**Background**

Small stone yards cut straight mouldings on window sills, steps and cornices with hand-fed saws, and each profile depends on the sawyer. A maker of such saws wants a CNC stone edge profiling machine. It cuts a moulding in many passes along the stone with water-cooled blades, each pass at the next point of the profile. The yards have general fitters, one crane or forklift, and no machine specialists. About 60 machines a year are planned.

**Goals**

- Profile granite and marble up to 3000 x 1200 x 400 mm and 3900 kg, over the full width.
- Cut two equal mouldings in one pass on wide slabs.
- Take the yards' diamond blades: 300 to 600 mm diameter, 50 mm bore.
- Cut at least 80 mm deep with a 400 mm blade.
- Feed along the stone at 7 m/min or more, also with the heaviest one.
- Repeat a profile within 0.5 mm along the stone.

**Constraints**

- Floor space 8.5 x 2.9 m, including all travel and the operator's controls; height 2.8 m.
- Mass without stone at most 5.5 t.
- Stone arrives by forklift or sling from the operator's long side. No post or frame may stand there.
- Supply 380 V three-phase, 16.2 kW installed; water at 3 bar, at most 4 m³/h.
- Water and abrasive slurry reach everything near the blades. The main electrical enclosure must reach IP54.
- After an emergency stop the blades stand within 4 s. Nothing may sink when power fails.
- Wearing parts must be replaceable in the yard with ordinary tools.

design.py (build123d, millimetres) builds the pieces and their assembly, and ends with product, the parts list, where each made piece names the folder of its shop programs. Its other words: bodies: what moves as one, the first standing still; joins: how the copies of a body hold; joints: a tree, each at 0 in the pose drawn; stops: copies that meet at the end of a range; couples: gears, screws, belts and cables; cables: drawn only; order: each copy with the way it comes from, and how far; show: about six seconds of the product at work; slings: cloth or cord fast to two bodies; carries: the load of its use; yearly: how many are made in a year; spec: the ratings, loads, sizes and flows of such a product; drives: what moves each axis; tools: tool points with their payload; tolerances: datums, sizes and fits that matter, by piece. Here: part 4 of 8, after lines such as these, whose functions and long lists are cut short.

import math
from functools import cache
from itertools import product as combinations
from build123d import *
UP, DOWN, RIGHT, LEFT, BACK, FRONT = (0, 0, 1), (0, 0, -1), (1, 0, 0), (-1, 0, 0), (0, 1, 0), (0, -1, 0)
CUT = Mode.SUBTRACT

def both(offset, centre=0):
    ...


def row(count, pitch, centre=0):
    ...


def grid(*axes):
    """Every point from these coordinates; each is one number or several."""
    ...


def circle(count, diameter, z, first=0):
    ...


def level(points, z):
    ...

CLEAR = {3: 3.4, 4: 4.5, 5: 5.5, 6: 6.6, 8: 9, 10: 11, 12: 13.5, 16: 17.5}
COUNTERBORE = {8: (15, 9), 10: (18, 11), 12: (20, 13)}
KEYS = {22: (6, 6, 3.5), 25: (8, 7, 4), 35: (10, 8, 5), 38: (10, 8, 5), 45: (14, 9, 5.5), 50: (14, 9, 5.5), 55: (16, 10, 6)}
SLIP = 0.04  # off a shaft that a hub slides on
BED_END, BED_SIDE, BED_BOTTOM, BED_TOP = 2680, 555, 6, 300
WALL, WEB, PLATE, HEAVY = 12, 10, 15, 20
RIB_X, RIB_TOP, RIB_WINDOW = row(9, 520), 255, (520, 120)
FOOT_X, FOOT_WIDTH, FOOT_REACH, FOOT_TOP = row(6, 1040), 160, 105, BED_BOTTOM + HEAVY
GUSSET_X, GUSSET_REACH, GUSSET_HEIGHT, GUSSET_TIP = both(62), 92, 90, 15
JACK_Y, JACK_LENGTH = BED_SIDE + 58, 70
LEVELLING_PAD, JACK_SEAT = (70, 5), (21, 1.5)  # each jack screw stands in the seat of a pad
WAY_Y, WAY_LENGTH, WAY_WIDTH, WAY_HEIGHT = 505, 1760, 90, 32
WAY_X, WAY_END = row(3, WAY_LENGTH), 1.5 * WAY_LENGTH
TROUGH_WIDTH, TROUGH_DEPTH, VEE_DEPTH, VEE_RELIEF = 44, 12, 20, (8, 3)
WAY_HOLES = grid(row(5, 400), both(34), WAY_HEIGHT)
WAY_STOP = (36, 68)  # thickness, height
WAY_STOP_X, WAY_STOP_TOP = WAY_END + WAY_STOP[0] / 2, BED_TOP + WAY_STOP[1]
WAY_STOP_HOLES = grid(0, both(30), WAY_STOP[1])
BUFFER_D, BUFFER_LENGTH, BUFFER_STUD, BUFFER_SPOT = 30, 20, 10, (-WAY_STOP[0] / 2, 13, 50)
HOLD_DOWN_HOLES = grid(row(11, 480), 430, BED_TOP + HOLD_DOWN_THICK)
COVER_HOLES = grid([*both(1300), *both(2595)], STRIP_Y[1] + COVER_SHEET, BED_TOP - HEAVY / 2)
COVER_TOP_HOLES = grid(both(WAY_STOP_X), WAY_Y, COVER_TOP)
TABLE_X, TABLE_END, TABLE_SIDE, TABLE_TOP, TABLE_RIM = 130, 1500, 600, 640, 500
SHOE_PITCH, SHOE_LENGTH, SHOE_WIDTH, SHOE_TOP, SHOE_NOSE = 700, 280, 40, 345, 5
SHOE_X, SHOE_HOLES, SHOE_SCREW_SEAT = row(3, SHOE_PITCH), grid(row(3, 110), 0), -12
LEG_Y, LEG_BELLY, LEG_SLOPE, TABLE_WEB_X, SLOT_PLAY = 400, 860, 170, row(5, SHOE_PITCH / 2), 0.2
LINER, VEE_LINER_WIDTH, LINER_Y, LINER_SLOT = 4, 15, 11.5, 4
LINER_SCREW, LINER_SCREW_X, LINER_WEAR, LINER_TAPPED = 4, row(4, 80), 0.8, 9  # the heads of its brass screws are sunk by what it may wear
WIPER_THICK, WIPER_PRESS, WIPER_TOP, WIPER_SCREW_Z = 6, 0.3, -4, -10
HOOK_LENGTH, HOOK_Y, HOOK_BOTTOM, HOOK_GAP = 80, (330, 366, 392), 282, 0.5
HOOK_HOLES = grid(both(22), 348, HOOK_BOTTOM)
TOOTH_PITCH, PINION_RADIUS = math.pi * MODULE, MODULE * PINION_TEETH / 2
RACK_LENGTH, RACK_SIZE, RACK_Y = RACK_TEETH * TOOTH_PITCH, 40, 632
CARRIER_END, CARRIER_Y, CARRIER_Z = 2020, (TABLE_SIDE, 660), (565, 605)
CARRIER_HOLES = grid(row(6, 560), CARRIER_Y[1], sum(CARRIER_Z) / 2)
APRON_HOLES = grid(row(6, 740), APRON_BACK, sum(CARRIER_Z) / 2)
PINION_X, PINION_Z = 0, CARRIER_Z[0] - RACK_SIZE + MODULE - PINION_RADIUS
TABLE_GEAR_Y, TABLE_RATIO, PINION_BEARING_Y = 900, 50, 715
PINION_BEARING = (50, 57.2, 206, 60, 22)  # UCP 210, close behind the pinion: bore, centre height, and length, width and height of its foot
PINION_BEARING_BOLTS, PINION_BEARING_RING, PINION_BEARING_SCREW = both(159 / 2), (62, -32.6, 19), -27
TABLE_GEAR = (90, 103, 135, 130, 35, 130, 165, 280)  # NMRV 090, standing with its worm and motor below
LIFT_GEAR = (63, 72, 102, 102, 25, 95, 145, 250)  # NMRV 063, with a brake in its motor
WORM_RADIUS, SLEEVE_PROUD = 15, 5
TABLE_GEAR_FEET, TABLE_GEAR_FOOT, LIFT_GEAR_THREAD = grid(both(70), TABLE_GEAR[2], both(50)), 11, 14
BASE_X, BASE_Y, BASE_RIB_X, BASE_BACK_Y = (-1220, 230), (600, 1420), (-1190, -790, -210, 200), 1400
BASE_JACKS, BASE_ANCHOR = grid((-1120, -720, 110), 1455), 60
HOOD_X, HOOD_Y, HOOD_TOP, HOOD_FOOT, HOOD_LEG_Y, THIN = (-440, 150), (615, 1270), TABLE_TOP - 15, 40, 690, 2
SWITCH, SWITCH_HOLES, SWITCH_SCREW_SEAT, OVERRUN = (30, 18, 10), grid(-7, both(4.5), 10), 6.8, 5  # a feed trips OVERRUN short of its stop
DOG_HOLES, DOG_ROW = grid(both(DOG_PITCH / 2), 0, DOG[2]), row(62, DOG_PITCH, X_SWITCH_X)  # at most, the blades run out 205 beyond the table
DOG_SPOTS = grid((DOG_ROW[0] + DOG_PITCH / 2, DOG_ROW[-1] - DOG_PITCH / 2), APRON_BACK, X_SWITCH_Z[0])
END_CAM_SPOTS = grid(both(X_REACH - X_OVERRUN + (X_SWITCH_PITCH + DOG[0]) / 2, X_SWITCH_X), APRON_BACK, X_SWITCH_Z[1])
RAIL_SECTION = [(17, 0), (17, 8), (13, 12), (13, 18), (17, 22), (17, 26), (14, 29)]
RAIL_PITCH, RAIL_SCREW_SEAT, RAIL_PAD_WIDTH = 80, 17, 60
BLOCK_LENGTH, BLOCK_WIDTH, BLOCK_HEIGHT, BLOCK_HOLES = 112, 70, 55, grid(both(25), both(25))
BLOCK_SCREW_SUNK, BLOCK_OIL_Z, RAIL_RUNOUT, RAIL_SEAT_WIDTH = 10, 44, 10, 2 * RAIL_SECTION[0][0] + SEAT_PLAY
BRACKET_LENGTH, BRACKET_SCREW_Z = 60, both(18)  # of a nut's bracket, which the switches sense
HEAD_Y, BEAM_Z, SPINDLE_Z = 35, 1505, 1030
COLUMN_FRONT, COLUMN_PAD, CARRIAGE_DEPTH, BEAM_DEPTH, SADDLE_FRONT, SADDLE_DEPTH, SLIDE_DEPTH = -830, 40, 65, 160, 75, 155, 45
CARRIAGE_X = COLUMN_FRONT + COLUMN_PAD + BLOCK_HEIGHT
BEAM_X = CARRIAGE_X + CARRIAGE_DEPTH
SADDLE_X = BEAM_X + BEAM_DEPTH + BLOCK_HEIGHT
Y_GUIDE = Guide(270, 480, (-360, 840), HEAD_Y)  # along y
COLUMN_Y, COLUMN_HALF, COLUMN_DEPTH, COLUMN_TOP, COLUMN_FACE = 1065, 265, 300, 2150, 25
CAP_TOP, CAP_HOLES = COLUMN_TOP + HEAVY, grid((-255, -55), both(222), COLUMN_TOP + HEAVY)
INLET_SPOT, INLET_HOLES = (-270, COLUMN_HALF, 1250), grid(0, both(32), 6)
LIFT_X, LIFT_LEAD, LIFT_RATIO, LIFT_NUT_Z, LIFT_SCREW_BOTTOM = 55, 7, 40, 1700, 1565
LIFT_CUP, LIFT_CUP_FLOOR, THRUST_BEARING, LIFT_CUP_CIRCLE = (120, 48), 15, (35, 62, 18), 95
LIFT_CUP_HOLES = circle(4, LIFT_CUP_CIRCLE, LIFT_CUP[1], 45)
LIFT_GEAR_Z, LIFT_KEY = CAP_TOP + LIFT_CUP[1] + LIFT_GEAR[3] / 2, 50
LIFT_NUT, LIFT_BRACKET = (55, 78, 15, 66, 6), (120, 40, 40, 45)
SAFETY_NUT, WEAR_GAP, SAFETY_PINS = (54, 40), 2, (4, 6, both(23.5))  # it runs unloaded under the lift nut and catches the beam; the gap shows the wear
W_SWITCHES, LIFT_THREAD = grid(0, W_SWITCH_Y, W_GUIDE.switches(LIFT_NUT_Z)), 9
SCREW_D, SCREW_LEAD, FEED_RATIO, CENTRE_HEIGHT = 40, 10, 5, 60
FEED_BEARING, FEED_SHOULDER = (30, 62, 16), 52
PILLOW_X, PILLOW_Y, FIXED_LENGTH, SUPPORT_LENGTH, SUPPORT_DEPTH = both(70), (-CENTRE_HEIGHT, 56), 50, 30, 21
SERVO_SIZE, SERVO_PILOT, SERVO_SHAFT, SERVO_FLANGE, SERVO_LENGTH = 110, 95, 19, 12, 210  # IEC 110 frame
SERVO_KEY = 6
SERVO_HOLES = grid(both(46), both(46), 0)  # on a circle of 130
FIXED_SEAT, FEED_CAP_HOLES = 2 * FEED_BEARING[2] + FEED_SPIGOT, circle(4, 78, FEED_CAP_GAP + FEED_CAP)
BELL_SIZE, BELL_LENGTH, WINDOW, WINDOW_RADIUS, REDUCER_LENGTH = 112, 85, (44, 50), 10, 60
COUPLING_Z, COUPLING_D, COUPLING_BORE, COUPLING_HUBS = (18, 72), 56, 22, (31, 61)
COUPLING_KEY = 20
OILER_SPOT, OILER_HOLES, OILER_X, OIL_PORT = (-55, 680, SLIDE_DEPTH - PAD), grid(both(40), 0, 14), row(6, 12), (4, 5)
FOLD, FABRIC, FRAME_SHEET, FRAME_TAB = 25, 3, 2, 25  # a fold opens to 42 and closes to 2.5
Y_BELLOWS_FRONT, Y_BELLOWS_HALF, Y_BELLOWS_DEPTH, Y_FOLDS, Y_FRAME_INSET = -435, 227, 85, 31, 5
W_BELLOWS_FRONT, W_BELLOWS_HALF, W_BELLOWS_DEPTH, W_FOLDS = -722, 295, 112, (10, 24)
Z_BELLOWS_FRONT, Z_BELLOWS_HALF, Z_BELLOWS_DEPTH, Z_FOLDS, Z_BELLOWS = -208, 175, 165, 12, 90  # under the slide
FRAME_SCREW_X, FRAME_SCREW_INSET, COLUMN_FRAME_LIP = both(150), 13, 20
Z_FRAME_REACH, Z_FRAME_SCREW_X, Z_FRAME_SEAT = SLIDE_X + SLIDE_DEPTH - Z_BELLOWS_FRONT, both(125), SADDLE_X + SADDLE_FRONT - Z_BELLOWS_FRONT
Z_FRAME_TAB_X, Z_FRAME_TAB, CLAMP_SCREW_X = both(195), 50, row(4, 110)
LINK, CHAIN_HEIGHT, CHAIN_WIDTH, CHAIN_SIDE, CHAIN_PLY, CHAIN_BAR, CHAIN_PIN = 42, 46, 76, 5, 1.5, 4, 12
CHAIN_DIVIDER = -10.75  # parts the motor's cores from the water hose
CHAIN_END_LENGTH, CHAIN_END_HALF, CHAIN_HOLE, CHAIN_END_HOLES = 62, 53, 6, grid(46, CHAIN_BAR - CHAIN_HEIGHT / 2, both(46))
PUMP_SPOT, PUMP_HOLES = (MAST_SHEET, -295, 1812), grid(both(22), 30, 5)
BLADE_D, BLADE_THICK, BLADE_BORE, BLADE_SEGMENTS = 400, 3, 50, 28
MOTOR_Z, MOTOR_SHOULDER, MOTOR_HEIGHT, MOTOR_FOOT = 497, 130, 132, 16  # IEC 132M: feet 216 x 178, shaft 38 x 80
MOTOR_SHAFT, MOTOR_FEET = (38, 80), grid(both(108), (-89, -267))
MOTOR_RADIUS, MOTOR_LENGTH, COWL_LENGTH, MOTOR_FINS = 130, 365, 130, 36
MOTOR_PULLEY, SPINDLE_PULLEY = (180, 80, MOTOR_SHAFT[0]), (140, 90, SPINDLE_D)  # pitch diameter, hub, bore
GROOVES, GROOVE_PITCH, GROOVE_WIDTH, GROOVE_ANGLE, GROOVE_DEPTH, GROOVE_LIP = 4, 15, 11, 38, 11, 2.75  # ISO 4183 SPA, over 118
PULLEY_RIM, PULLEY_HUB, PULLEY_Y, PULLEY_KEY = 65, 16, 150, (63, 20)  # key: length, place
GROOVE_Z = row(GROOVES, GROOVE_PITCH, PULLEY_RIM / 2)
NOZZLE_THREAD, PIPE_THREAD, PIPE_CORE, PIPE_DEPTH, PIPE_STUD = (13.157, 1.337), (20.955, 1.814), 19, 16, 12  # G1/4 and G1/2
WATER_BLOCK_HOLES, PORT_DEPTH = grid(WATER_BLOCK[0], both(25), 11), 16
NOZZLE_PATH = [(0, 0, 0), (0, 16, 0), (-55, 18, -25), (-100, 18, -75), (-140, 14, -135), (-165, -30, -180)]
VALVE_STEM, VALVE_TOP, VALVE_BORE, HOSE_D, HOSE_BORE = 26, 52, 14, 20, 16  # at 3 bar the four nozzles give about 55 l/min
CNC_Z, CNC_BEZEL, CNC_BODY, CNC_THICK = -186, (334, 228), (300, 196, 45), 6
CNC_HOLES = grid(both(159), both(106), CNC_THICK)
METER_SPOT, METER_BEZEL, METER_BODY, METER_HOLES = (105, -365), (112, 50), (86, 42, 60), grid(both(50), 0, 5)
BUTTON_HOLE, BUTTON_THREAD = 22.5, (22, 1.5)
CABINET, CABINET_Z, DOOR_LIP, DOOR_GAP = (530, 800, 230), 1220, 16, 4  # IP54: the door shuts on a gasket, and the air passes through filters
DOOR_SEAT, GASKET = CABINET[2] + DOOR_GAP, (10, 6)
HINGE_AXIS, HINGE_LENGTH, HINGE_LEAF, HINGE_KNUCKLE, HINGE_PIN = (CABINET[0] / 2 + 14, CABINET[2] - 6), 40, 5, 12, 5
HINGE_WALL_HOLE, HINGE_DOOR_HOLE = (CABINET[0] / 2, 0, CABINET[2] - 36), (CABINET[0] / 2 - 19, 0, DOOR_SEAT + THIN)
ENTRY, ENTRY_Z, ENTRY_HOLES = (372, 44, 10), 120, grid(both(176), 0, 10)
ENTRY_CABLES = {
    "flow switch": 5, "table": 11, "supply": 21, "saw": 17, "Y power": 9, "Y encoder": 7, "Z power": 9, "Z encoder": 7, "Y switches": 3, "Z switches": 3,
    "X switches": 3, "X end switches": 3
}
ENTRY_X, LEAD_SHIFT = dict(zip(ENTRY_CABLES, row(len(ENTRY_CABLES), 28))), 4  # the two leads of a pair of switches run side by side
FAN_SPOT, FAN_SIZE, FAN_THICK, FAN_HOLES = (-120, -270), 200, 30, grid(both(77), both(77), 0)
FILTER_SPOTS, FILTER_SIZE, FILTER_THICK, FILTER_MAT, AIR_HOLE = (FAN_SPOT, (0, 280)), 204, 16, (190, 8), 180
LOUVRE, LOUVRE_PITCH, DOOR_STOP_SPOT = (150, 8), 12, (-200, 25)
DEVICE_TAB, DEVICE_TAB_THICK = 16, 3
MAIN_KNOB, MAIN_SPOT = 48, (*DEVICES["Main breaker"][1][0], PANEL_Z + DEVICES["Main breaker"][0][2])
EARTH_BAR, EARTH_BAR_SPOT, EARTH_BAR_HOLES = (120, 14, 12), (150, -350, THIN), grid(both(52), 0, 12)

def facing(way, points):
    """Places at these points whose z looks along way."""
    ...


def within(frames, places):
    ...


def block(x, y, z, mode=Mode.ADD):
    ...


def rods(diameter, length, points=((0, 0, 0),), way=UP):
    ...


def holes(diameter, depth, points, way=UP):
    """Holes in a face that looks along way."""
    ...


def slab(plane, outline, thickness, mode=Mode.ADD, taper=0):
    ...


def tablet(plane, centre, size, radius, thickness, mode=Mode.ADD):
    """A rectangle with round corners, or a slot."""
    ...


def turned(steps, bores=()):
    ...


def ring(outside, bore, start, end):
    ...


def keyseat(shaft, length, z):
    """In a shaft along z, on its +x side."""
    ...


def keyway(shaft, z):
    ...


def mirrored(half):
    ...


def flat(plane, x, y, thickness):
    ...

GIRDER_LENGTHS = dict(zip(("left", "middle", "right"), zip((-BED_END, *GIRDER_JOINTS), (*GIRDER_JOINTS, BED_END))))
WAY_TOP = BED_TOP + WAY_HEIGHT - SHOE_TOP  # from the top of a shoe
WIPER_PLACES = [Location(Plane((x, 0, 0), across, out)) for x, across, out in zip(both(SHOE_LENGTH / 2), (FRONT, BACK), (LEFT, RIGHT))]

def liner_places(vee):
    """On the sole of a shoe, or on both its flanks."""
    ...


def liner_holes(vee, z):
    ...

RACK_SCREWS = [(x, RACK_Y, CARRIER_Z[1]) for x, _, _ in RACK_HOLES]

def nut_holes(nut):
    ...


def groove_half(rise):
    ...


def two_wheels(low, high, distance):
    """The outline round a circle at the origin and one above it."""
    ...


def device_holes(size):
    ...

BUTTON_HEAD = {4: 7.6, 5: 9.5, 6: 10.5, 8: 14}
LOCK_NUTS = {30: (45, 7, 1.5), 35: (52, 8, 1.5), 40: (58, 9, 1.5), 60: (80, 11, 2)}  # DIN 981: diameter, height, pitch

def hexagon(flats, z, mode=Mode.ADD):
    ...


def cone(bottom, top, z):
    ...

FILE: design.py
@cache
def make_bearing(size, inner):
    """The inner ring, or the outer ring with its balls and cage; an angular-contact bearing is drawn alike"""
    bore, outside, width = size
    land, (low, high), play = 0.3 * (outside - bore), both(width / 5, width / 2), 0.03
    race = bore + 0.7 * land
    with BuildPart() as part:
        if inner:
            turned([(bore + land, 0, low), (race, low, high), (bore + land, high, width)], [(bore, 0, width)])
        else:
            cage, balls = (bore + land + 2 * play, 1.5, width - 1.5), (race + 2 * play, low + play, high - play)
            turned(
                [(outside, 0, width)],
                [(outside - land, 0, cage[1]), (*cage[:2], balls[1]), balls, (cage[0], balls[2], cage[2]), (outside - land, cage[2], width)]
            )
    return part.part


@cache
def make_thrust_washer(housing):
    """The housing washer of the thrust bearing with its balls, or its shaft washer."""
    bore, outside, height = THRUST_BEARING
    with BuildPart() as part:
        if housing:
            ring(outside, bore + 2, 0, 0.7 * height)
        else:
            ring(outside - 1, bore, 0.7 * height, height)
    return part.part


@cache
def make_lock_nut(thread):
    outside, height, _ = LOCK_NUTS[thread]
    with BuildPart() as nut:
        ring(outside, thread, 0, height)
        with PolarLocations(outside / 2, 4):
            Box(4, 6, 2 * height, mode=CUT)
    return nut.part


@cache
def make_key(shaft, length):
    """Lies in its seat, in a shaft along z."""
    width, height, depth = KEYS[shaft]
    with BuildPart() as key:
        tablet(Plane.YZ.offset(shaft / 2 - depth), (0, 0), (width, length), width / 2, height)
    return key.part


@cache
def make_buffer():
    with BuildPart() as buffer:
        rods(BUFFER_D, BUFFER_LENGTH)
        rods(8, BUFFER_STUD, way=DOWN)
    return buffer.part


@cache
def make_wiper(vee):
    """Its lip is drawn as far into the way as it is pressed."""
    with BuildPart() as wiper:
        top = WAY_TOP - WIPER_PRESS
        lip = [(SHOE_NOSE, top - VEE_DEPTH + SHOE_NOSE), (VEE_DEPTH, top)] if vee else [(TROUGH_WIDTH / 2 - 0.5, top - TROUGH_DEPTH)]
        slab(Plane.XY, mirrored([*lip, (lip[-1][0], WIPER_TOP)]), WIPER_THICK)
        holes(CLEAR[5], WIPER_THICK, [(0, WIPER_SCREW_Z, WIPER_THICK)])
    return wiper.part


@cache
def make_pinion_bearing(inner):
    """The inner ring with its collar, or the housing with the outer ring; the foot's slots are drawn round"""
    bore, height, length, width, foot = PINION_BEARING
    outside, back, front = PINION_BEARING_RING
    with BuildPart() as part:
        if inner:
            turned([(outside, back, -6), (outside + 8, -6, 6), (outside, 6, front)], [(bore, back, front)])
            holes(8, outside / 2, [(-outside / 2, 0, PINION_BEARING_SCREW)], LEFT)
        else:
            block(both(length / 2), (-height, foot - height), both(width / 2))
            rods(2 * height - 1, 40, [(0, 0, -20)])
            holes(outside + 0.06, width, [(0, 0, width / 2)])
            holes(outside + 8.06, 12.06, [(0, 0, 6.03)])
            holes(CLEAR[16], foot, grid(PINION_BEARING_BOLTS, foot - height, 0), BACK)
    return part.part


@cache
def make_window_plug():
    with BuildPart() as plug:
        tablet(Plane.XY, (0, 0), [side + 8 for side in WINDOW], WINDOW_RADIUS + 4, 2)
        tablet(Plane.XY.offset(-6), (0, 0), [side + 0.6 for side in WINDOW], WINDOW_RADIUS + 0.3, 6)
    return plug.part

@cache
def make_rail(guide):
    with BuildPart() as rail:
        slab(Plane.YZ.offset(-guide.length / 2), mirrored(RAIL_SECTION), guide.length)
        top = RAIL_SECTION[-1][1]
        holes(CLEAR[8], top, grid(guide.holes, 0, top))
        holes(14, top - RAIL_SCREW_SEAT, grid(guide.holes, 0, top))
    return rail.part


@cache
def make_guide_block():
    with BuildPart() as part:
        block(both(40), both(BLOCK_WIDTH / 2), (7.5, BLOCK_HEIGHT))
        block(both(BLOCK_LENGTH / 2), both(BLOCK_WIDTH / 2 - 1), (8, BLOCK_HEIGHT - 2))  # end caps with wipers
        slab(Plane.YZ.offset(-BLOCK_LENGTH / 2), mirrored([(x + 0.02, y + 0.02) for x, y in RAIL_SECTION]), BLOCK_LENGTH, CUT)
        holes(8, 12, level(BLOCK_HOLES, BLOCK_HEIGHT))
        for x, way in zip(both(BLOCK_LENGTH / 2), (LEFT, RIGHT)):
            holes(*OIL_PORT, [(x, 0, BLOCK_OIL_Z)], way)  # the outer one is plugged
    return part.part


@cache
def make_ball_screw(length):
    """Its track isn't drawn"""
    with BuildPart() as screw:
        seat = FEED_BEARING[0]
        shoulder = -length - SUPPORT_DEPTH + FEED_BEARING[2] + 2
        turned(
            [
                (seat + 0.01, 1 - length - SUPPORT_DEPTH, shoulder), (SCREW_D, shoulder, -FIXED_SEAT), (seat, -FIXED_SEAT, 12),
                (COUPLING_BORE, 12, 44)
            ]
        )
        keyseat(COUPLING_BORE, COUPLING_KEY, COUPLING_HUBS[0])
    return screw.part


def nut_port(nut):
    return nut[1] / 2, 0, -(BRACKET_LENGTH + nut[2]) / 2


@cache
def make_nut(nut):
    """Only the flange's holes that are used are drawn"""
    body, flange, thickness, _, screw = nut
    with BuildPart() as part:
        face = -BRACKET_LENGTH / 2
        turned([(flange, face - thickness, face), (body - SLIP, face, -face)], [(SCREW_D + 0.06, face - thickness, -face)])
        holes(CLEAR[screw], thickness, nut_holes(nut))
        holes(OIL_PORT[0], flange / 2, [nut_port(nut)], RIGHT)
        if nut == LIFT_NUT:
            holes(SAFETY_PINS[0] + SLIP, SAFETY_PINS[1] + WEAR_GAP + 1, grid(0, SAFETY_PINS[2], face - thickness), DOWN)
    return part.part


@cache
def make_safety_nut():
    """Two pins, which slide in the lift nut's flange, keep it from turning."""
    with BuildPart() as part:
        top = -BRACKET_LENGTH / 2 - LIFT_NUT[2] - WEAR_GAP
        ring(SAFETY_NUT[0], SCREW_D + 0.06, top - SAFETY_NUT[1], top)
        rods(SAFETY_PINS[0], WEAR_GAP + SAFETY_PINS[1], grid(0, SAFETY_PINS[2], top))
    return part.part


@cache
def make_lift_screw():
    """Its z = 0 is the top of the column's cap; its thread isn't drawn"""
    with BuildPart() as screw:
        shoulder, end = -HEAVY - 10, LIFT_CUP_FLOOR + THRUST_BEARING[2] + LIFT_THREAD
        turned(
            [
                (SCREW_D, LIFT_SCREW_BOTTOM - CAP_TOP, shoulder), (THRUST_BEARING[0], shoulder, end),
                (LIFT_GEAR[4], end, LIFT_CUP[1] + LIFT_GEAR[3] + SLEEVE_PROUD)
            ]
        )
        keyseat(LIFT_GEAR[4], LIFT_KEY, LIFT_GEAR_Z - CAP_TOP)
    return screw.part


@cache
def make_coupling():
    with BuildPart() as coupling:
        middle = both(4, sum(COUPLING_Z) / 2)
        turned([(COUPLING_D, COUPLING_Z[0], middle[0]), (COUPLING_D - 4, *middle), (COUPLING_D, middle[1], COUPLING_Z[1])], [(COUPLING_BORE, *COUPLING_Z)])
        keyway(COUPLING_BORE, COUPLING_Z)
        holes(6, COUPLING_D / 2, grid(-COUPLING_D / 2, 0, COUPLING_HUBS), LEFT)
    return coupling.part


@cache
def make_reducer():
    with BuildPart() as case:
        tablet(Plane.XY, (0, 0), (BELL_SIZE + 4, BELL_SIZE + 4), 10, REDUCER_LENGTH)
        rods(SERVO_PILOT - SLIP, 4, way=DOWN)
        holes(SERVO_PILOT, 5, [(0, 0, REDUCER_LENGTH)])
        holes(70, REDUCER_LENGTH - 9, [(0, 0, REDUCER_LENGTH)])
        holes(COUPLING_BORE + 0.06, 20, [(0, 0, -4)], DOWN)
        holes(8, 20, SERVO_HOLES, DOWN)
        holes(8, 18, level(SERVO_HOLES, REDUCER_LENGTH))
    return case.part


@cache
def make_reducer_output():
    with BuildPart() as output:
        turned([(COUPLING_BORE, -35, 9.1), (69.9, 9.1, 22)])
        keyseat(COUPLING_BORE, COUPLING_KEY, COUPLING_HUBS[1] - BELL_LENGTH)
    return output.part


@cache
def make_reducer_input():
    with BuildPart() as sun:
        turned([(34, 22.1, REDUCER_LENGTH - 6)])
        holes(SERVO_SHAFT, 30, [(0, 0, REDUCER_LENGTH - 6)])
        block((0, SERVO_SHAFT / 2 + 2.8), both(SERVO_KEY / 2), (REDUCER_LENGTH - 36, REDUCER_LENGTH), CUT)
    return sun.part


SERVO_PLUGS = grid(0, -SERVO_SIZE / 2 - 20, (130, 180))


@cache
def make_servo():
    with BuildPart() as servo:
        half = SERVO_SIZE / 2
        tablet(Plane.XY, (0, 0), (SERVO_SIZE, SERVO_SIZE), 6, SERVO_FLANGE)
        rods(SERVO_PILOT - SLIP, 4, way=DOWN)
        slab(Plane.XY, mirrored([(half - 36, -half), (half, 36 - half), (half, half - 36), (half - 36, half)]), SERVO_LENGTH - 45)
        turned([(SERVO_SIZE - 2, SERVO_LENGTH - 45, SERVO_LENGTH - 10), (SERVO_SIZE - 16, SERVO_LENGTH - 10, SERVO_LENGTH)])
        rods(28, 30, SERVO_PLUGS, BACK)
        holes(70, SERVO_LENGTH - 36, [(0, 0, SERVO_LENGTH - 12)])
        holes(SERVO_SHAFT + 0.06, 30, [(0, 0, -4)], DOWN)
        holes(CLEAR[8], SERVO_FLANGE, SERVO_HOLES, DOWN)
    return servo.part


@cache
def make_servo_rotor(brake):
    with BuildPart() as rotor:
        rods(SERVO_SHAFT, SERVO_LENGTH + 19, [(0, 0, -36)])
        block((0, SERVO_SHAFT / 2 + 2.5), both(SERVO_KEY / 2), (-33, -8))
        rods(69, 100, [(0, 0, 30)])
        rods(50, 3, [(0, 0, SERVO_LENGTH - 24)])  # encoder disc
        if brake:
            rods(66, 8, [(0, 0, 150)])
    return rotor.part


@cache
def make_servo_cap():
    """The terminal cap under the saddle's servo."""
    with BuildPart() as cap:
        rods(100, 62)
        fillet(cap.edges().sort_by(Axis.Z)[-1], 38)
    return cap.part


def finned(plane, core, tip, count, length):
    with BuildSketch(plane) as section:
        Circle(core / 2)
        with PolarLocations((core + tip) / 4 - 1, count):
            Rectangle((tip - core) / 2 + 2, 4)
    extrude(section.sketch, length)


@cache
def make_worm_case(gear):
    centres, half, top, width, bore, flange, motor, _ = gear
    with BuildPart() as case:
        tablet(Plane.XY.offset(4 - width / 2), (0, (top - half) / 2), (2 * half, top + half), 12, width - 8)
        for x in both(half):
            for z in both(width / 5):
                block(both(5, x), (18 - half, centres / 2), both(width / 9, z), CUT)
        rods(1.85 * centres, width, [(0, 0, -width / 2)])
        rods(0.95 * centres, flange + half + 10, [(-flange, centres, 0)], RIGHT)
        rods(0.85 * motor, 12, [(-flange, centres, 0)], RIGHT)
        rods(16, 12, [(0, 12 - half if gear == TABLE_GEAR else centres, 4 - width / 2)], DOWN)  # breather
        holes(2 * (centres - WORM_RADIUS + 2), 34, [(0, 0, 17)])
        holes(bore + 16.06, width, [(0, 0, width / 2)])
        holes(2 * WORM_RADIUS + 0.06, flange + half - 8, [(-flange, centres, 0)], LEFT)
        if gear == TABLE_GEAR:
            for x, y, z in TABLE_GEAR_FEET:  # room for a nut over each foot
                block((x - math.copysign(15, x), 2 * x), (y - TABLE_GEAR_FOOT - 17, y - TABLE_GEAR_FOOT), both(15, z), CUT)
            holes(13, TABLE_GEAR_FOOT, TABLE_GEAR_FEET, BACK)
        else:
            holes(8, LIFT_GEAR_THREAD, level(LIFT_CUP_HOLES, width / 2))
    return case.part


@cache
def make_worm_wheel(gear):
    centres, width, bore = gear[0], gear[3], gear[4]
    with BuildPart() as wheel:
        length = both(width / 2 + SLEEVE_PROUD)
        turned([(bore + 16, length[0], -16.9), (2 * (centres - WORM_RADIUS) - 1, -16.9, 16.9), (bore + 16, 16.9, length[1])], [(bore, *length)])
        keyway(bore, length)
    return wheel.part


GEAR_COWL, GEAR_BOX = 70, 80


@cache
def make_gear_motor(gear):
    centres, flange, diameter, length = gear[0], *gear[5:]
    with BuildPart() as motor:
        rods(diameter - 2, 24, [(-flange, centres, 0)], LEFT)
        finned(Plane((-flange, centres, 0), BACK, LEFT), diameter - 26, diameter - 6, 24, length - GEAR_COWL)
        block(both(GEAR_BOX / 2, -flange - GEAR_COWL), (centres - diameter / 2 - 35, centres), both(GEAR_BOX / 2))
        holes(82, length - GEAR_COWL - 40, [(-flange - 20, centres, 0)], RIGHT)
        holes(20.06, length, [(-flange, centres, 0)], RIGHT)
    return motor.part


@cache
def make_gear_cowl(gear):
    centres, flange, diameter, length = gear[0], *gear[5:]
    with BuildPart() as cowl:
        start = (GEAR_COWL - flange - length, centres, 0)
        rods(diameter, GEAR_COWL, [start], LEFT)
        fillet(cowl.edges().sort_by(Axis.X)[0], 14)
        holes(diameter - 30, GEAR_COWL - 4, [start], RIGHT)
        holes(12, 4, [(-flange - length, centres + u, v) for u, v, _ in circle(12, 80, 0)], LEFT)
    return cowl.part


@cache
def make_gear_rotor(gear):
    centres, half, flange, diameter, length = gear[0], gear[1], *gear[5:]
    with BuildPart() as rotor:
        rods(2 * WORM_RADIUS, flange + half - 9, [(0.5 - flange, centres, 0)], RIGHT)
        rods(20, length - 20, [(1 - flange, centres, 0)], LEFT)
        rods(81, length - GEAR_COWL - 60, [(-flange - 30, centres, 0)], LEFT)
        rods(diameter - 40, 6, [(20 - flange - length, centres, 0)], RIGHT)  # fan
    return rotor.part


MOTOR_BOX = (both(50), (100, MOTOR_RADIUS + 42), (-150, -45))


@cache
def make_saw_motor():
    with BuildPart() as motor:
        finned(Plane.XY.offset(COWL_LENGTH - MOTOR_LENGTH), 2 * MOTOR_RADIUS - 34, 2 * MOTOR_RADIUS, MOTOR_FINS, MOTOR_LENGTH - COWL_LENGTH - 28)
        turned([(2 * MOTOR_RADIUS - 12, -28, -8), (110, -8, -1)])
        with Locations((0, 0, -MOTOR_LENGTH)):
            Cylinder(MOTOR_RADIUS, COWL_LENGTH, align=(Align.CENTER, Align.CENTER, Align.MIN))
        fillet(motor.edges().filter_by(GeomType.CIRCLE).sort_by(Axis.Z)[0], 32)
        block(*MOTOR_BOX)
        for x in both(108):
            length = (MOTOR_FEET[1][1] - 24, MOTOR_FEET[0][1] + 24)
            block(both(28, x), (-MOTOR_HEIGHT, MOTOR_FOOT - MOTOR_HEIGHT), length)
            block(both(6, 0.75 * x), (-MOTOR_HEIGHT, -70), length)
        with Locations(Location((0, MOTOR_RADIUS + 26, -195), (0, 90, 0))):
            Torus(20, 6)  # lifting eye
        rods(22, 26, [(0, MOTOR_RADIUS - 18, -195)], BACK)
        holes(12, MOTOR_FOOT, [(x, -MOTOR_HEIGHT, z) for x, z in MOTOR_FEET], FRONT)
        holes(137, 180, [(0, 0, -40)])
        holes(190, COWL_LENGTH - 50, [(0, 0, COWL_LENGTH - MOTOR_LENGTH - 20)])
        holes(40.06, MOTOR_LENGTH - 60, [(0, 0, 0)])
        holes(13, 40, [*circle(10, 70, -MOTOR_LENGTH), *circle(18, 120, -MOTOR_LENGTH), *circle(24, 165, -MOTOR_LENGTH)], DOWN)  # grille
    return motor.part


@cache
def make_saw_rotor():
    with BuildPart() as rotor:
        turned([(180, -310, -290), (40, -290, -210), (136, -210, -50), (40, -50, 0), (MOTOR_SHAFT[0], 0, MOTOR_SHAFT[1])])
        keyseat(MOTOR_SHAFT[0], PULLEY_KEY[0], PULLEY_Y - MOTOR_SHOULDER + PULLEY_KEY[1])
    return rotor.part


BELT_ROOT, BELT_BAND, BELT_BACK = -7, GROOVE_LIP + 0.5, GROOVE_LIP + 3  # over the pitch line


@cache
def make_belt():
    """Four wedges under one band, round both pulleys."""
    loop = lambda rise, z: two_wheels(SPINDLE_PULLEY[0] / 2 + rise, MOTOR_PULLEY[0] / 2 + rise, MOTOR_Z).moved(Pos(0, 0, z))
    wedge = [(rise, side * (groove_half(rise) - SLIP / 2)) for rise, side in ((BELT_BAND, -1), (BELT_ROOT, -1), (BELT_ROOT, 1), (BELT_BAND, 1))]
    inside = [(BELT_BAND, 0), *((rise, z + shift) for z in GROOVE_Z for rise, shift in wedge), (BELT_BAND, PULLEY_RIM)]
    with BuildPart() as belt:
        extrude(loop(BELT_BACK, 2), PULLEY_RIM - 4, dir=UP)
        loft([loop(*section) for section in inside], ruled=True, mode=CUT)
    return belt.part


@cache
def make_blade():
    with BuildPart() as blade:
        with BuildSketch():
            Circle(BLADE_D / 2)
            Circle(BLADE_BORE / 2, mode=CUT)
            with PolarLocations(BLADE_D / 2 - 6, BLADE_SEGMENTS):
                SlotOverall(26, 4, mode=CUT)
        extrude(amount=BLADE_THICK)
    return blade.part


def channel(half, depth, inset, thickness):
    outer, inner = (half - inset, -inset), (half - inset - thickness, -inset - thickness)
    return [*mirrored([(outer[0], -depth), outer]), *mirrored([(inner[0], -depth), inner])[::-1]]


@cache
def make_bellows(half, depth, length, folds):
    with BuildPart() as bellows:
        for k in range(2 * folds + 1):
            with BuildSketch(Plane.XY.offset(FRAME_SHEET + length * k / (2 * folds))):
                Polygon(*channel(half, depth, 0 if k % 2 else FOLD, FABRIC), align=None)
        loft(ruled=True)
    return bellows.part


@cache
def make_moving_frame(half, depth, reach, straps=FRAME_SCREW_X):
    """The end of a bellows, with two straps that reach round its saddle, carriage or slide."""
    with BuildPart() as frame:
        slab(Plane.XY, channel(half, depth, 0, FOLD + FABRIC), FRAME_SHEET)
        for x in straps:
            block(both(12, x), (0, reach), (0, FRAME_SHEET))
            block(both(12, x), (reach, reach + FRAME_SHEET), (-FRAME_TAB, FRAME_SHEET))
        holes(CLEAR[5], FRAME_SHEET, grid(straps, reach, -FRAME_SCREW_INSET), FRONT)
    return frame.part


BEAM_FRAME_SEAT = BEAM_X + BEAM_DEPTH - Y_BELLOWS_FRONT


@cache
def make_beam_frame(for_drive):
    """The end of a bellows that is screwed to the beam."""
    with BuildPart() as frame:
        slab(Plane.XY, channel(Y_BELLOWS_HALF, Y_BELLOWS_DEPTH, 0, FOLD + FABRIC), FRAME_SHEET)
        block(both(Y_BELLOWS_HALF), (BEAM_FRAME_SEAT, 0), (0, FRAME_SHEET))
        if for_drive:
            block(both(PILLOW_X[1] + 3), (BEAM_FRAME_SEAT, -FOLD - FABRIC), (0, FRAME_SHEET), CUT)
        for x in Y_GUIDE.lines:
            block(both(20, x), (BEAM_FRAME_SEAT, BEAM_FRAME_SEAT + FRAME_SHEET), (-FRAME_TAB, 0))
        holes(CLEAR[8], FRAME_SHEET, grid(Y_GUIDE.lines, BEAM_FRAME_SEAT, -FRAME_SCREW_INSET), FRONT)
        with Locations(*grid(CLAMP_SCREW_X, -FOLD / 2, FRAME_SHEET)):  # the heads of the screws that clamp the fabric
            cone(BUTTON_HEAD[6], 5.5, (0, 3))
    return frame.part


@cache
def make_saddle_frame():
    """The floor of the slide's bellows, which hangs from the saddle by two tabs"""
    with BuildPart() as frame:
        flat(Plane.XY, both(Z_BELLOWS_HALF), (Z_FRAME_SEAT, 0), FRAME_SHEET)
        flat(Plane.XY, both(Z_FRAME_TAB_X[1] + 12), (Z_FRAME_SEAT, Z_FRAME_SEAT + FRAME_TAB), FRAME_SHEET)
        for x in Z_FRAME_TAB_X:
            block(both(12, x), (Z_FRAME_SEAT, Z_FRAME_SEAT + FRAME_SHEET), (-Z_FRAME_TAB - 12, 0))
        holes(CLEAR[5], FRAME_SHEET, grid(Z_FRAME_TAB_X, Z_FRAME_SEAT, -Z_FRAME_TAB), FRONT)
    return frame.part


@cache
def make_column_frame():
    """The end of a bellows that is screwed to the column's cap or foot."""
    with BuildPart() as frame:
        inset = 8
        slab(Plane.XY, channel(W_BELLOWS_HALF, W_BELLOWS_DEPTH, inset, FOLD + FABRIC - inset), FRAME_SHEET)
        block(both(W_BELLOWS_HALF - inset), (-inset, COLUMN_FRAME_LIP), (0, FRAME_SHEET))
        holes(CLEAR[5], FRAME_SHEET, grid(FRAME_SCREW_X, COLUMN_FRAME_LIP / 2, FRAME_SHEET))
    return frame.part


@cache
def make_chain(chain):
    radius, fixed, moving = chain
    count = round(math.pi * radius / LINK)
    bend = [(-radius * math.sin(math.pi * k / count), -radius * math.cos(math.pi * k / count)) for k in range(count + 1)]
    pins = [Vector(p) for p in [*((k * LINK, -radius) for k in range(fixed, 0, -1)), *bend, *((k * LINK, radius) for k in range(1, moving + 1))]]
    links = [(Location((a + b) / 2, (0, 0, math.degrees(math.atan2((b - a).Y, (b - a).X)))), (b - a).length) for a, b in zip(pins, pins[1:])]
    with BuildPart() as part:
        for half, alternate in ((CHAIN_WIDTH / 2, links[::2]), (CHAIN_WIDTH / 2 - CHAIN_SIDE + CHAIN_PLY, links[1::2])):  # outer and inner links
            with BuildSketch(Plane.XY.offset(-half), Plane.XY.offset(half - CHAIN_PLY)):
                for place, length in alternate:
                    with Locations(place):
                        SlotCenterToCenter(length, CHAIN_HEIGHT)
            extrude(amount=CHAIN_PLY)
            with Locations(*within([place for place, _ in alternate], grid(0, both((CHAIN_HEIGHT - CHAIN_PLY) / 2), 0))):
                Box(16, CHAIN_PLY, 2 * half)
            with Locations(*within([place for place, _ in alternate], [(0, 0, CHAIN_DIVIDER)])):
                Box(16, CHAIN_HEIGHT - CHAIN_PLY, CHAIN_PLY)
        for z in (-CHAIN_WIDTH / 2, CHAIN_WIDTH / 2 - CHAIN_SIDE):
            rods(CHAIN_PIN + 2 * CHAIN_PLY, CHAIN_SIDE, [(p.X, p.Y, z) for p in pins])
        holes(CHAIN_PIN, CHAIN_WIDTH, [(p.X, p.Y, CHAIN_WIDTH / 2) for p in pins])
    return part.part


@cache
def make_chain_end():
    with BuildPart() as end:
        inside, bottom = CHAIN_WIDTH / 2 - CHAIN_SIDE - 0.1, -CHAIN_HEIGHT / 2
        block((CHAIN_HEIGHT / 2 + 3, CHAIN_END_LENGTH), (bottom, bottom + CHAIN_BAR), both(CHAIN_END_HALF))
        for side, way in ((1, UP), (-1, DOWN)):
            block((-12, CHAIN_END_LENGTH), both(CHAIN_HEIGHT / 2 - CHAIN_BAR), (side * (inside - 4), side * inside))
            rods(CHAIN_PIN, CHAIN_SIDE, [(0, 0, side * inside)], way)
        holes(CLEAR[5], CHAIN_BAR, CHAIN_END_HOLES, BACK)
    return end.part


@cache
def make_switch():
    with BuildPart() as switch:
        block(both(SWITCH[0] / 2), both(SWITCH[1] / 2), (0, SWITCH[2]))
        holes(CLEAR[3], SWITCH[2], SWITCH_HOLES)
        holes(6, SWITCH[2] - SWITCH_SCREW_SEAT, SWITCH_HOLES)
    return switch.part


@cache
def make_nozzle(side):
    """A jointed hose from the water block to one face of the blade."""
    path = [Vector(x, side * y, z) for x, y, z in NOZZLE_PATH]
    stud = Vector(0, -side * (PORT_DEPTH - 3), 0)
    with BuildPart() as nozzle:
        rods(NOZZLE_THREAD[0], PORT_DEPTH - 3, way=FRONT if side > 0 else BACK)
        for a, b in zip(path, path[1:]):
            count = max(1, round((b - a).length / 16))
            for k in range(count):
                with Locations(Plane(a + (b - a) * k / count, z_dir=b - a)):
                    Cone(7, 9.5, (b - a).length / count, align=(Align.CENTER, Align.CENTER, Align.MIN))
        with Locations(*path[1:-1]):
            Sphere(10.5)
        for a, b in zip([stud, *path[1:]], path[1:]):
            with Locations(Plane(a - (b - a).normalized(), z_dir=b - a)):
                Cylinder(3, (b - a).length + 2, align=(Align.CENTER, Align.CENTER, Align.MIN), mode=CUT)
    return nozzle.part


@cache
def make_valve():
    with BuildPart() as valve:
        hexagon(26, (0, VALVE_TOP))
        rods(PIPE_THREAD[0], PIPE_STUD, way=DOWN)
        rods(VALVE_BORE + 10, 20, [(0, 0, VALVE_STEM)], RIGHT)
        holes(VALVE_BORE, VALVE_TOP + PIPE_STUD, [(0, 0, VALVE_TOP)])
        holes(PIPE_THREAD[0], PIPE_STUD + 2, [(0, 0, VALVE_TOP)])
        holes(VALVE_BORE + 4.06, 29, [(20, 0, VALVE_STEM)], RIGHT)
    return valve.part


@cache
def make_valve_lever():
    with BuildPart() as lever:
        rods(VALVE_BORE + 4, 33, [(-8.9, 0, VALVE_STEM)], RIGHT)
        tablet(Plane.YZ.offset(21), (0, VALVE_STEM + 26), (20, 72), 10, 3)
        holes(VALVE_BORE, 20, [(0, 0, VALVE_STEM + 10)])
    return lever.part


TEE_BODY, HOSE_TAIL, FERRULE, TAIL_BORE = 26, 45, (HOSE_D + 4, 24), HOSE_BORE - 3


def hose_tail(root, way, length=HOSE_TAIL):
    """A barb, with the ferrule that is crimped over its hose."""
    end = Vector(root) + Vector(way) * length
    rods(HOSE_BORE, length, [root], way)
    rods(*FERRULE, [end - Vector(way) * FERRULE[1]], way)
    holes(TAIL_BORE, length, [end], way)


@cache
def make_hose_tail(tee):
    with BuildPart() as tail:
        middle = (0, 0, TEE_BODY / 2)
        block(both(TEE_BODY / 2), both(TEE_BODY / 2), (0, TEE_BODY))
        rods(PIPE_THREAD[0], PIPE_STUD, way=DOWN)
        for way in (BACK, UP)[: 1 + tee]:
            hose_tail(middle, way)
        holes(VALVE_BORE, PIPE_STUD + TEE_BODY - 5, [(0, 0, -PIPE_STUD)], DOWN)
    return tail.part


INLET_TAIL_Z, INLET_TAIL_LENGTH, FLOW_SWITCH = 26, 55, ((-62, -18), both(12), (24, 56))


@cache
def make_water_inlet():
    with BuildPart() as inlet:
        tablet(Plane.XY, (0, 0), (46, 84), 12, 6)
        rods(44, 60)
        block(*FLOW_SWITCH)
        hose_tail((0, 0, INLET_TAIL_Z), RIGHT, INLET_TAIL_LENGTH)
        holes(33.25, 44, [(0, 0, 60)])  # G1
        holes(CLEAR[6], 6, INLET_HOLES)
    return inlet.part


@cache
def make_oil_pump():
    with BuildPart() as pump:
        tablet(Plane.XY, (0, 0), (60, 80), 6, 5)
        rods(54, 72, [(0, -52, 30)], BACK)
        rods(12, 40, [(0, 20, 30)], BACK)
        rods(26, 12, [(0, 52, 30)], BACK)
        holes(CLEAR[5], 5, PUMP_HOLES)
    return pump.part


OILER_OUTLETS, OILER_INLET, PUMP_OUTLETS = grid(OILER_X, -26, 7), (0, 32, 7), grid((0, -14), -52, 30)  # spare outlets are plugged


@cache
def make_oiler():
    with BuildPart() as oiler:
        block(both(48), both(12), (0, 14))
        rods(9, 14, OILER_OUTLETS, BACK)
        rods(11, 20, [(0, 12, 7)], BACK)
        holes(CLEAR[5], 14, OILER_HOLES)
    return oiler.part


CNC_DISPLAY, CNC_SCREEN = ((-140, 42), (-35, 100)), ((-132, -8), (-8, 64))


@cache
def make_cnc():
    with BuildPart() as case:
        tablet(Plane.XY, (0, 0), CNC_BEZEL, 4, CNC_THICK)
        block(both(CNC_BODY[0] / 2), both(CNC_BODY[1] / 2), (-CNC_BODY[2], 0))
        holes(CLEAR[4], CNC_THICK, CNC_HOLES)
    return case.part


@cache
def make_cnc_display():
    with BuildPart() as display:
        block(*CNC_DISPLAY, (CNC_THICK, CNC_THICK + 3))
        block(*CNC_SCREEN, (CNC_THICK, CNC_THICK + 3), CUT)
    return display.part


@cache
def make_cnc_screen():
    with BuildPart() as screen:
        block(*CNC_SCREEN, (CNC_THICK, CNC_THICK + 2))
    return screen.part


@cache
def make_cnc_keys():
    with BuildPart() as keys:
        slab(Plane.XY.offset(CNC_THICK), [(-132, -88), (146, -88), (146, 98), (54, 98), (54, -64), (-132, -64)], 1)
        with Locations(*grid(row(5, 18, 100), row(9, 20, 5), CNC_THICK + 1), *grid(row(8, 22, -42), -76, CNC_THICK + 1)):
            Box(14, 14, 2, align=(Align.CENTER, Align.CENTER, Align.MIN))
    return keys.part


@cache
def make_meter():
    with BuildPart() as meter:
        tablet(Plane.XY, (0, 0), METER_BEZEL, 3, 5)
        block(both(METER_BODY[0] / 2), both(METER_BODY[1] / 2), (-METER_BODY[2], 0))
        block(both(36), both(15), (3.5, 5), CUT)
        holes(CLEAR[4], 5, METER_HOLES)
    return meter.part


BUTTON_LENGTH = 50


@cache
def make_button(kind):
    with BuildPart() as button:
        turned([(BUTTON_THREAD[0] - 3, -BUTTON_LENGTH, -16), (BUTTON_THREAD[0], -16, 0), (29, 0, 8), (22, 8, 20 if kind == "stop" else 11)])
        if kind == "stop":
            rods(44, 14, [(0, 0, 20)])
            fillet(button.edges().sort_by(Axis.Z)[-1], 9)
        elif kind == "selector":
            block(both(3), both(11), (11, 24))
    return button.part


@cache
def make_device(size, finned=False, knob=False):
    width, height, depth = size
    with BuildPart() as device:
        block(both(width / 2), both(height / 2), (0, depth))
        block(both(min(width / 2, 15)), both(height / 2 + DEVICE_TAB), (0, DEVICE_TAB_THICK))
        block(both(0.3 * width), (0.1 * height, 0.35 * height), (depth - 2, depth), CUT)  # display or label
        holes(5, 6, grid(row(int(width // 12), 10), 10 - height / 2, depth))  # terminals
        holes(CLEAR[5], DEVICE_TAB_THICK, device_holes(size))
        if finned:
            with Locations(*grid(row(int(width // 8) - 1, 8), 0, 6)):
                Box(5.5, height, 0.3 * depth, align=(Align.CENTER, Align.CENTER, Align.MIN), mode=CUT)  # heat sink
        if knob:
            holes(8.06, 20, [(0, 0, depth)])
    return device.part


@cache
def make_main_knob():
    """Reaches from the main switch through the door."""
    with BuildPart() as knob:
        door = DOOR_SEAT - MAIN_SPOT[2]
        turned([(8, -20, door - 6), (MAIN_KNOB, door - 6, door + 8)])
        tablet(Plane.XY.offset(door + 8), (0, 0), (14, MAIN_KNOB - 2), 7, 20)
    return knob.part


@cache
def make_entry():
    with BuildPart() as entry:
        tablet(Plane.XY, (0, 0), ENTRY[:2], 6, ENTRY[2])
        for name, diameter in ENTRY_CABLES.items():
            shifts = (0, LEAD_SHIFT) if name.endswith("switches") else (0,)
            holes(diameter + 0.4, ENTRY[2], [(ENTRY_X[name] - shift, -shift, ENTRY[2]) for shift in shifts])
        holes(CLEAR[4], ENTRY[2], ENTRY_HOLES)
    return entry.part


@cache
def make_grommet(hole, bore):
    with BuildPart() as grommet:
        turned([(hole + 1, -WEB - THIN, 0), (hole + 10, 0, 3)], [(bore, -WEB - THIN, 3)])
    return grommet.part


@cache
def make_fan():
    with BuildPart() as fan:
        tablet(Plane.XY, (0, 0), (FAN_SIZE, FAN_SIZE), 12, FAN_THICK)
        holes(FAN_SIZE - 8, FAN_THICK, [(0, 0, FAN_THICK)])
        rods(64, FAN_THICK - 3, [(0, 0, 3)])
        with Locations((0, 0, FAN_THICK - 3)), PolarLocations(FAN_SIZE / 4, 7):
            Box(FAN_SIZE / 2 - 4, 20, 3)
        holes(4, 12, FAN_HOLES, DOWN)
    return fan.part


@cache
def make_filter():
    """Holds its mat against the door; its louvres slope down and outward."""
    with BuildPart() as housing:
        tablet(Plane.XY, (0, 0), (FILTER_SIZE, FILTER_SIZE), 8, FILTER_THICK)
        holes(*FILTER_MAT, [(0, 0, 0)], DOWN)
        for y in row(9, LOUVRE_PITCH):
            corners = ((-1, 4, FILTER_MAT[1]), (1, 4, FILTER_MAT[1]), (1, -4, FILTER_THICK), (-1, -4, FILTER_THICK))
            slot = [(y + side * LOUVRE[1] / 2 + rise, z) for side, rise, z in corners]
            slab(Plane.YZ.offset(-LOUVRE[0] / 2), slot, LOUVRE[0], CUT)
        holes(CLEAR[4], FILTER_THICK, level(FAN_HOLES, FILTER_THICK))
    return housing.part


@cache
def make_filter_mat():
    with BuildPart() as mat:
        rods(*FILTER_MAT)
    return mat.part


@cache
def make_gasket():
    """As it is before the cabinet's rim presses a third of the way into it."""
    with BuildPart() as gasket:
        outside = [side + DOOR_GAP for side in CABINET[:2]]
        tablet(Plane.XY, (0, 0), outside, 2, GASKET[1])
        tablet(Plane.XY, (0, 0), [side - 2 * GASKET[0] for side in outside], 2, GASKET[1], CUT)
    return gasket.part


@cache
def make_hinge_leaf(on_door):
    """The door's leaf, which is cranked round its lip, or the cabinet's, with the pin."""
    with BuildPart() as leaf:
        (x, z), half = HINGE_AXIS, HINGE_LENGTH / 2
        if on_door:
            hole_x, _, face = HINGE_DOOR_HOLE
            rods(HINGE_KNUCKLE, half, [(x, 0, z)], BACK)
            block(both(4, x), (0, half), (z, face))
            block((hole_x - 12, x + 4), both(half), (face, face + HINGE_LEAF))
            holes(HINGE_PIN + 0.06, half, [(x, 0, z)], FRONT)
            holes(CLEAR[6], HINGE_LEAF, [(hole_x, 0, face)], DOWN)
        else:
            face, _, hole_z = HINGE_WALL_HOLE
            rods(HINGE_KNUCKLE, half, [(x, 0, z)], FRONT)
            rods(HINGE_PIN, half, [(x, 0, z)], BACK)
            block(both(4, x), (-half, 0), (z - 16, z))
            block((face, x), (-half, 0), (z - 16, z - 9))
            block((face, face + HINGE_LEAF), both(half), (hole_z - 12, z - 9))
            holes(CLEAR[6], HINGE_LEAF, [HINGE_WALL_HOLE], LEFT)
    return leaf.part


@cache
def make_earth_bar():
    with BuildPart() as bar:
        block(both(EARTH_BAR[0] / 2), both(EARTH_BAR[1] / 2), (0, EARTH_BAR[2]))
        holes(CLEAR[6], EARTH_BAR[2], EARTH_BAR_HOLES)
        holes(5, 4, grid(row(8, 10), 0, EARTH_BAR[2]))  # terminals
    return bar.part


PILLAR_SIZES = {3: (5.5, 5, 7), 6: (10, 8, 12)}  # flats, stud, depth of the thread


@cache
def make_pillar(size):
    thread, length = size
    flats, stud, depth = PILLAR_SIZES[thread]
    with BuildPart() as pillar:
        hexagon(flats, (0, length))
        rods(thread, stud, way=DOWN)
        holes(thread, depth, [(0, 0, length)])
    return pillar.part


# ---- Where every copy stands

HERE = [Location()]
SIDES = [Rot(0, 0, 180), Location()]  # the operator's side, the column's side
TABLE = Pos(TABLE_X, 0, 0)
TABLE_SIDES = within([TABLE], SIDES)
COLUMN = Pos(COLUMN_FRONT, COLUMN_Y, 0)
CARRIAGE = Pos(CARRIAGE_X, COLUMN_Y, BEAM_Z) * Location(Plane.YZ)
BEAM = Pos(BEAM_X, 0, BEAM_Z) * Location(Plane.YZ)
SADDLE = Pos(SADDLE_X, HEAD_Y, BEAM_Z) * Location(Plane.YZ)
HEAD = Pos(0, HEAD_Y, SPINDLE_Z)
AXLE = HEAD * Location(Plane((0, 0, 0), UP, BACK))
MOTOR_AXLE = AXLE * Pos(MOTOR_Z, 0, MOTOR_SHOULDER)
FACING_NEAR, FACING_FAR = Location(Plane((0, 0, 0), RIGHT, FRONT)), Location(Plane((0, 0, 0), LEFT, BACK))
FLIP, UPRIGHT = Rot(180, 0, 0), Rot(0, 0, 90)
AXLE_ENDS = [AXLE * FLIP, AXLE]
SCREW_UP = Location(Plane((0, 0, 0), FRONT, UP))
PLACES, FASTENERS = {}, {}


def fasteners(name, size, places):
    FASTENERS[name], PLACES[name] = size, places


# Bed
FEET = within(SIDES, grid(FOOT_X, 0, 0))

WAYS = [Pos(x, y, BED_TOP) for y in both(WAY_Y) for x in WAY_X]
WAY_STOPS = within(SIDES, grid(WAY_STOP_X, both(WAY_Y), BED_TOP))
JACKS = [*within(FEET, [(0, JACK_Y, 0)]), *within(HERE, level(BASE_JACKS, 0))]
PLACES |= {
    "Inner wall": SIDES,
    "Girder sole": SIDES,
    "Girder web": within(HERE, grid(BASE_RIB_X, 0, 0)),
    "Bed rib": within(HERE, grid(RIB_X, 0, 0)),
    "Front bed wall": SIDES[:1],
    "Rear bed wall": HERE,
    "Bed end": SIDES,
    **{f"{length.title()} girder top": SIDES for length in GIRDER_LENGTHS},
    "Foot": FEET,
    "Gusset": within(FEET, grid(GUSSET_X, BED_SIDE, FOOT_TOP)),
    "Levelling pad": JACKS,
    "Flat way": WAYS[:3],
    "V way": WAYS[3:],
    "Hold-down rail": SIDES,
    "Way stop": WAY_STOPS,
    "Buffer": within(WAY_STOPS, facing(LEFT, [BUFFER_SPOT])),
    "Cover post": within(WAY_STOPS, [(0, 0, WAY_STOP[1])]),
    "Left way cover": SIDES,
    "Right way cover": SIDES,
}
fasteners("Jack nut", "ISO4032 M20", within(JACKS, [(0, 0, FOOT_TOP)]))
fasteners("Jack screw", f"ISO4017 M20x{JACK_LENGTH}", within(JACKS, [(0, 0, LEVELLING_PAD[1] - JACK_SEAT[1] + JACK_LENGTH)]))
fasteners("Way screw", "ISO4762 M8x35", within(WAYS, level(WAY_HOLES, WAY_HEIGHT - COUNTERBORE[8][1])))
fasteners("Hold-down screw", "ISO10642 M10x35", within(SIDES, HOLD_DOWN_HOLES))
fasteners("Way stop screw", "ISO4762 M10x85", within(WAY_STOPS, WAY_STOP_HOLES))
fasteners("Cover screw", "ISO7380 M8x16", within(SIDES, [*facing(BACK, COVER_HOLES), *COVER_TOP_HOLES]))

# Table
ARMS = within(TABLE_SIDES, grid(SHOE_X, 0, 0))
SHOES = within(ARMS, [(0, WAY_Y, SHOE_TOP)])
PLACES |= {
    "Table top": [TABLE],
    "Table web": within([TABLE], grid(TABLE_WEB_X, 0, 0)),
    "Table leg": TABLE_SIDES,
    "Front table side": TABLE_SIDES[:1],
    "Rear table side": [TABLE],
    "Table end": [TABLE],
    "Pump end": TABLE_SIDES[:1],
    "Table arm": ARMS,
    "Flat shoe": SHOES[:3],
    "V shoe": SHOES[3:],
    "Flat liner": within(SHOES[:3], liner_places(vee=False)),
    "V liner": within(SHOES[3:], liner_places(vee=True)),
    "Flat wiper": within(SHOES[:3], WIPER_PLACES),
    "V wiper": within(SHOES[3:], WIPER_PLACES),
    "Hook": ARMS,
    "Rack carrier": [TABLE],
    "Rack": [TABLE * Pos(0, RACK_Y, CARRIER_Z[0])],
    "Rack apron": [TABLE],
    "Dog": within([TABLE], facing(BACK, DOG_SPOTS)),
    "End cam": within([TABLE], facing(BACK, END_CAM_SPOTS)),
}
fasteners("Shoe screw", "ISO4762 M8x30", within(SHOES, facing(DOWN, level(SHOE_HOLES, SHOE_SCREW_SEAT))))
fasteners(
    "Liner screw", f"ISO10642 M{LINER_SCREW}x10",
    [screw for way in ("Flat", "V") for screw in within(PLACES[f"{way} liner"], liner_holes(way == "V", LINER - LINER_WEAR))]
)
fasteners("Wiper screw", "ISO7380 M5x16", within(within(SHOES, WIPER_PLACES), [(0, WIPER_SCREW_Z, WIPER_THICK)]))
fasteners("Hook screw", "ISO4762 M10x70", within(ARMS, facing(DOWN, level(HOOK_HOLES, HOOK_BOTTOM + COUNTERBORE[10][1]))))
fasteners("Carrier screw", "ISO10642 M10x70", within([TABLE], facing(BACK, CARRIER_HOLES)))
fasteners("Rack screw", "ISO10642 M8x55", within([TABLE], RACK_SCREWS))
fasteners("Apron screw", "ISO7380 M6x16", within([TABLE], facing(BACK, APRON_HOLES)))
fasteners("Dog screw", "ISO10642 M5x16", within(PLACES["Dog"], DOG_HOLES))

# Side base and table drive; the pinion is turned so that a tooth stands in a gap of the rack
TABLE_GEAR_PLACE = Location(Plane((PINION_X, TABLE_GEAR_Y, PINION_Z), RIGHT, BACK))
PINION_AXIS = Pos(PINION_X, TABLE_GEAR_Y, PINION_Z) * FACING_NEAR
PINION_PHASE = math.degrees(((PINION_X - TABLE_X) % TOOTH_PITCH - TOOTH_PITCH / 2) / PINION_RADIUS)
PINION = PINION_AXIS * Rot(0, 0, PINION_PHASE)
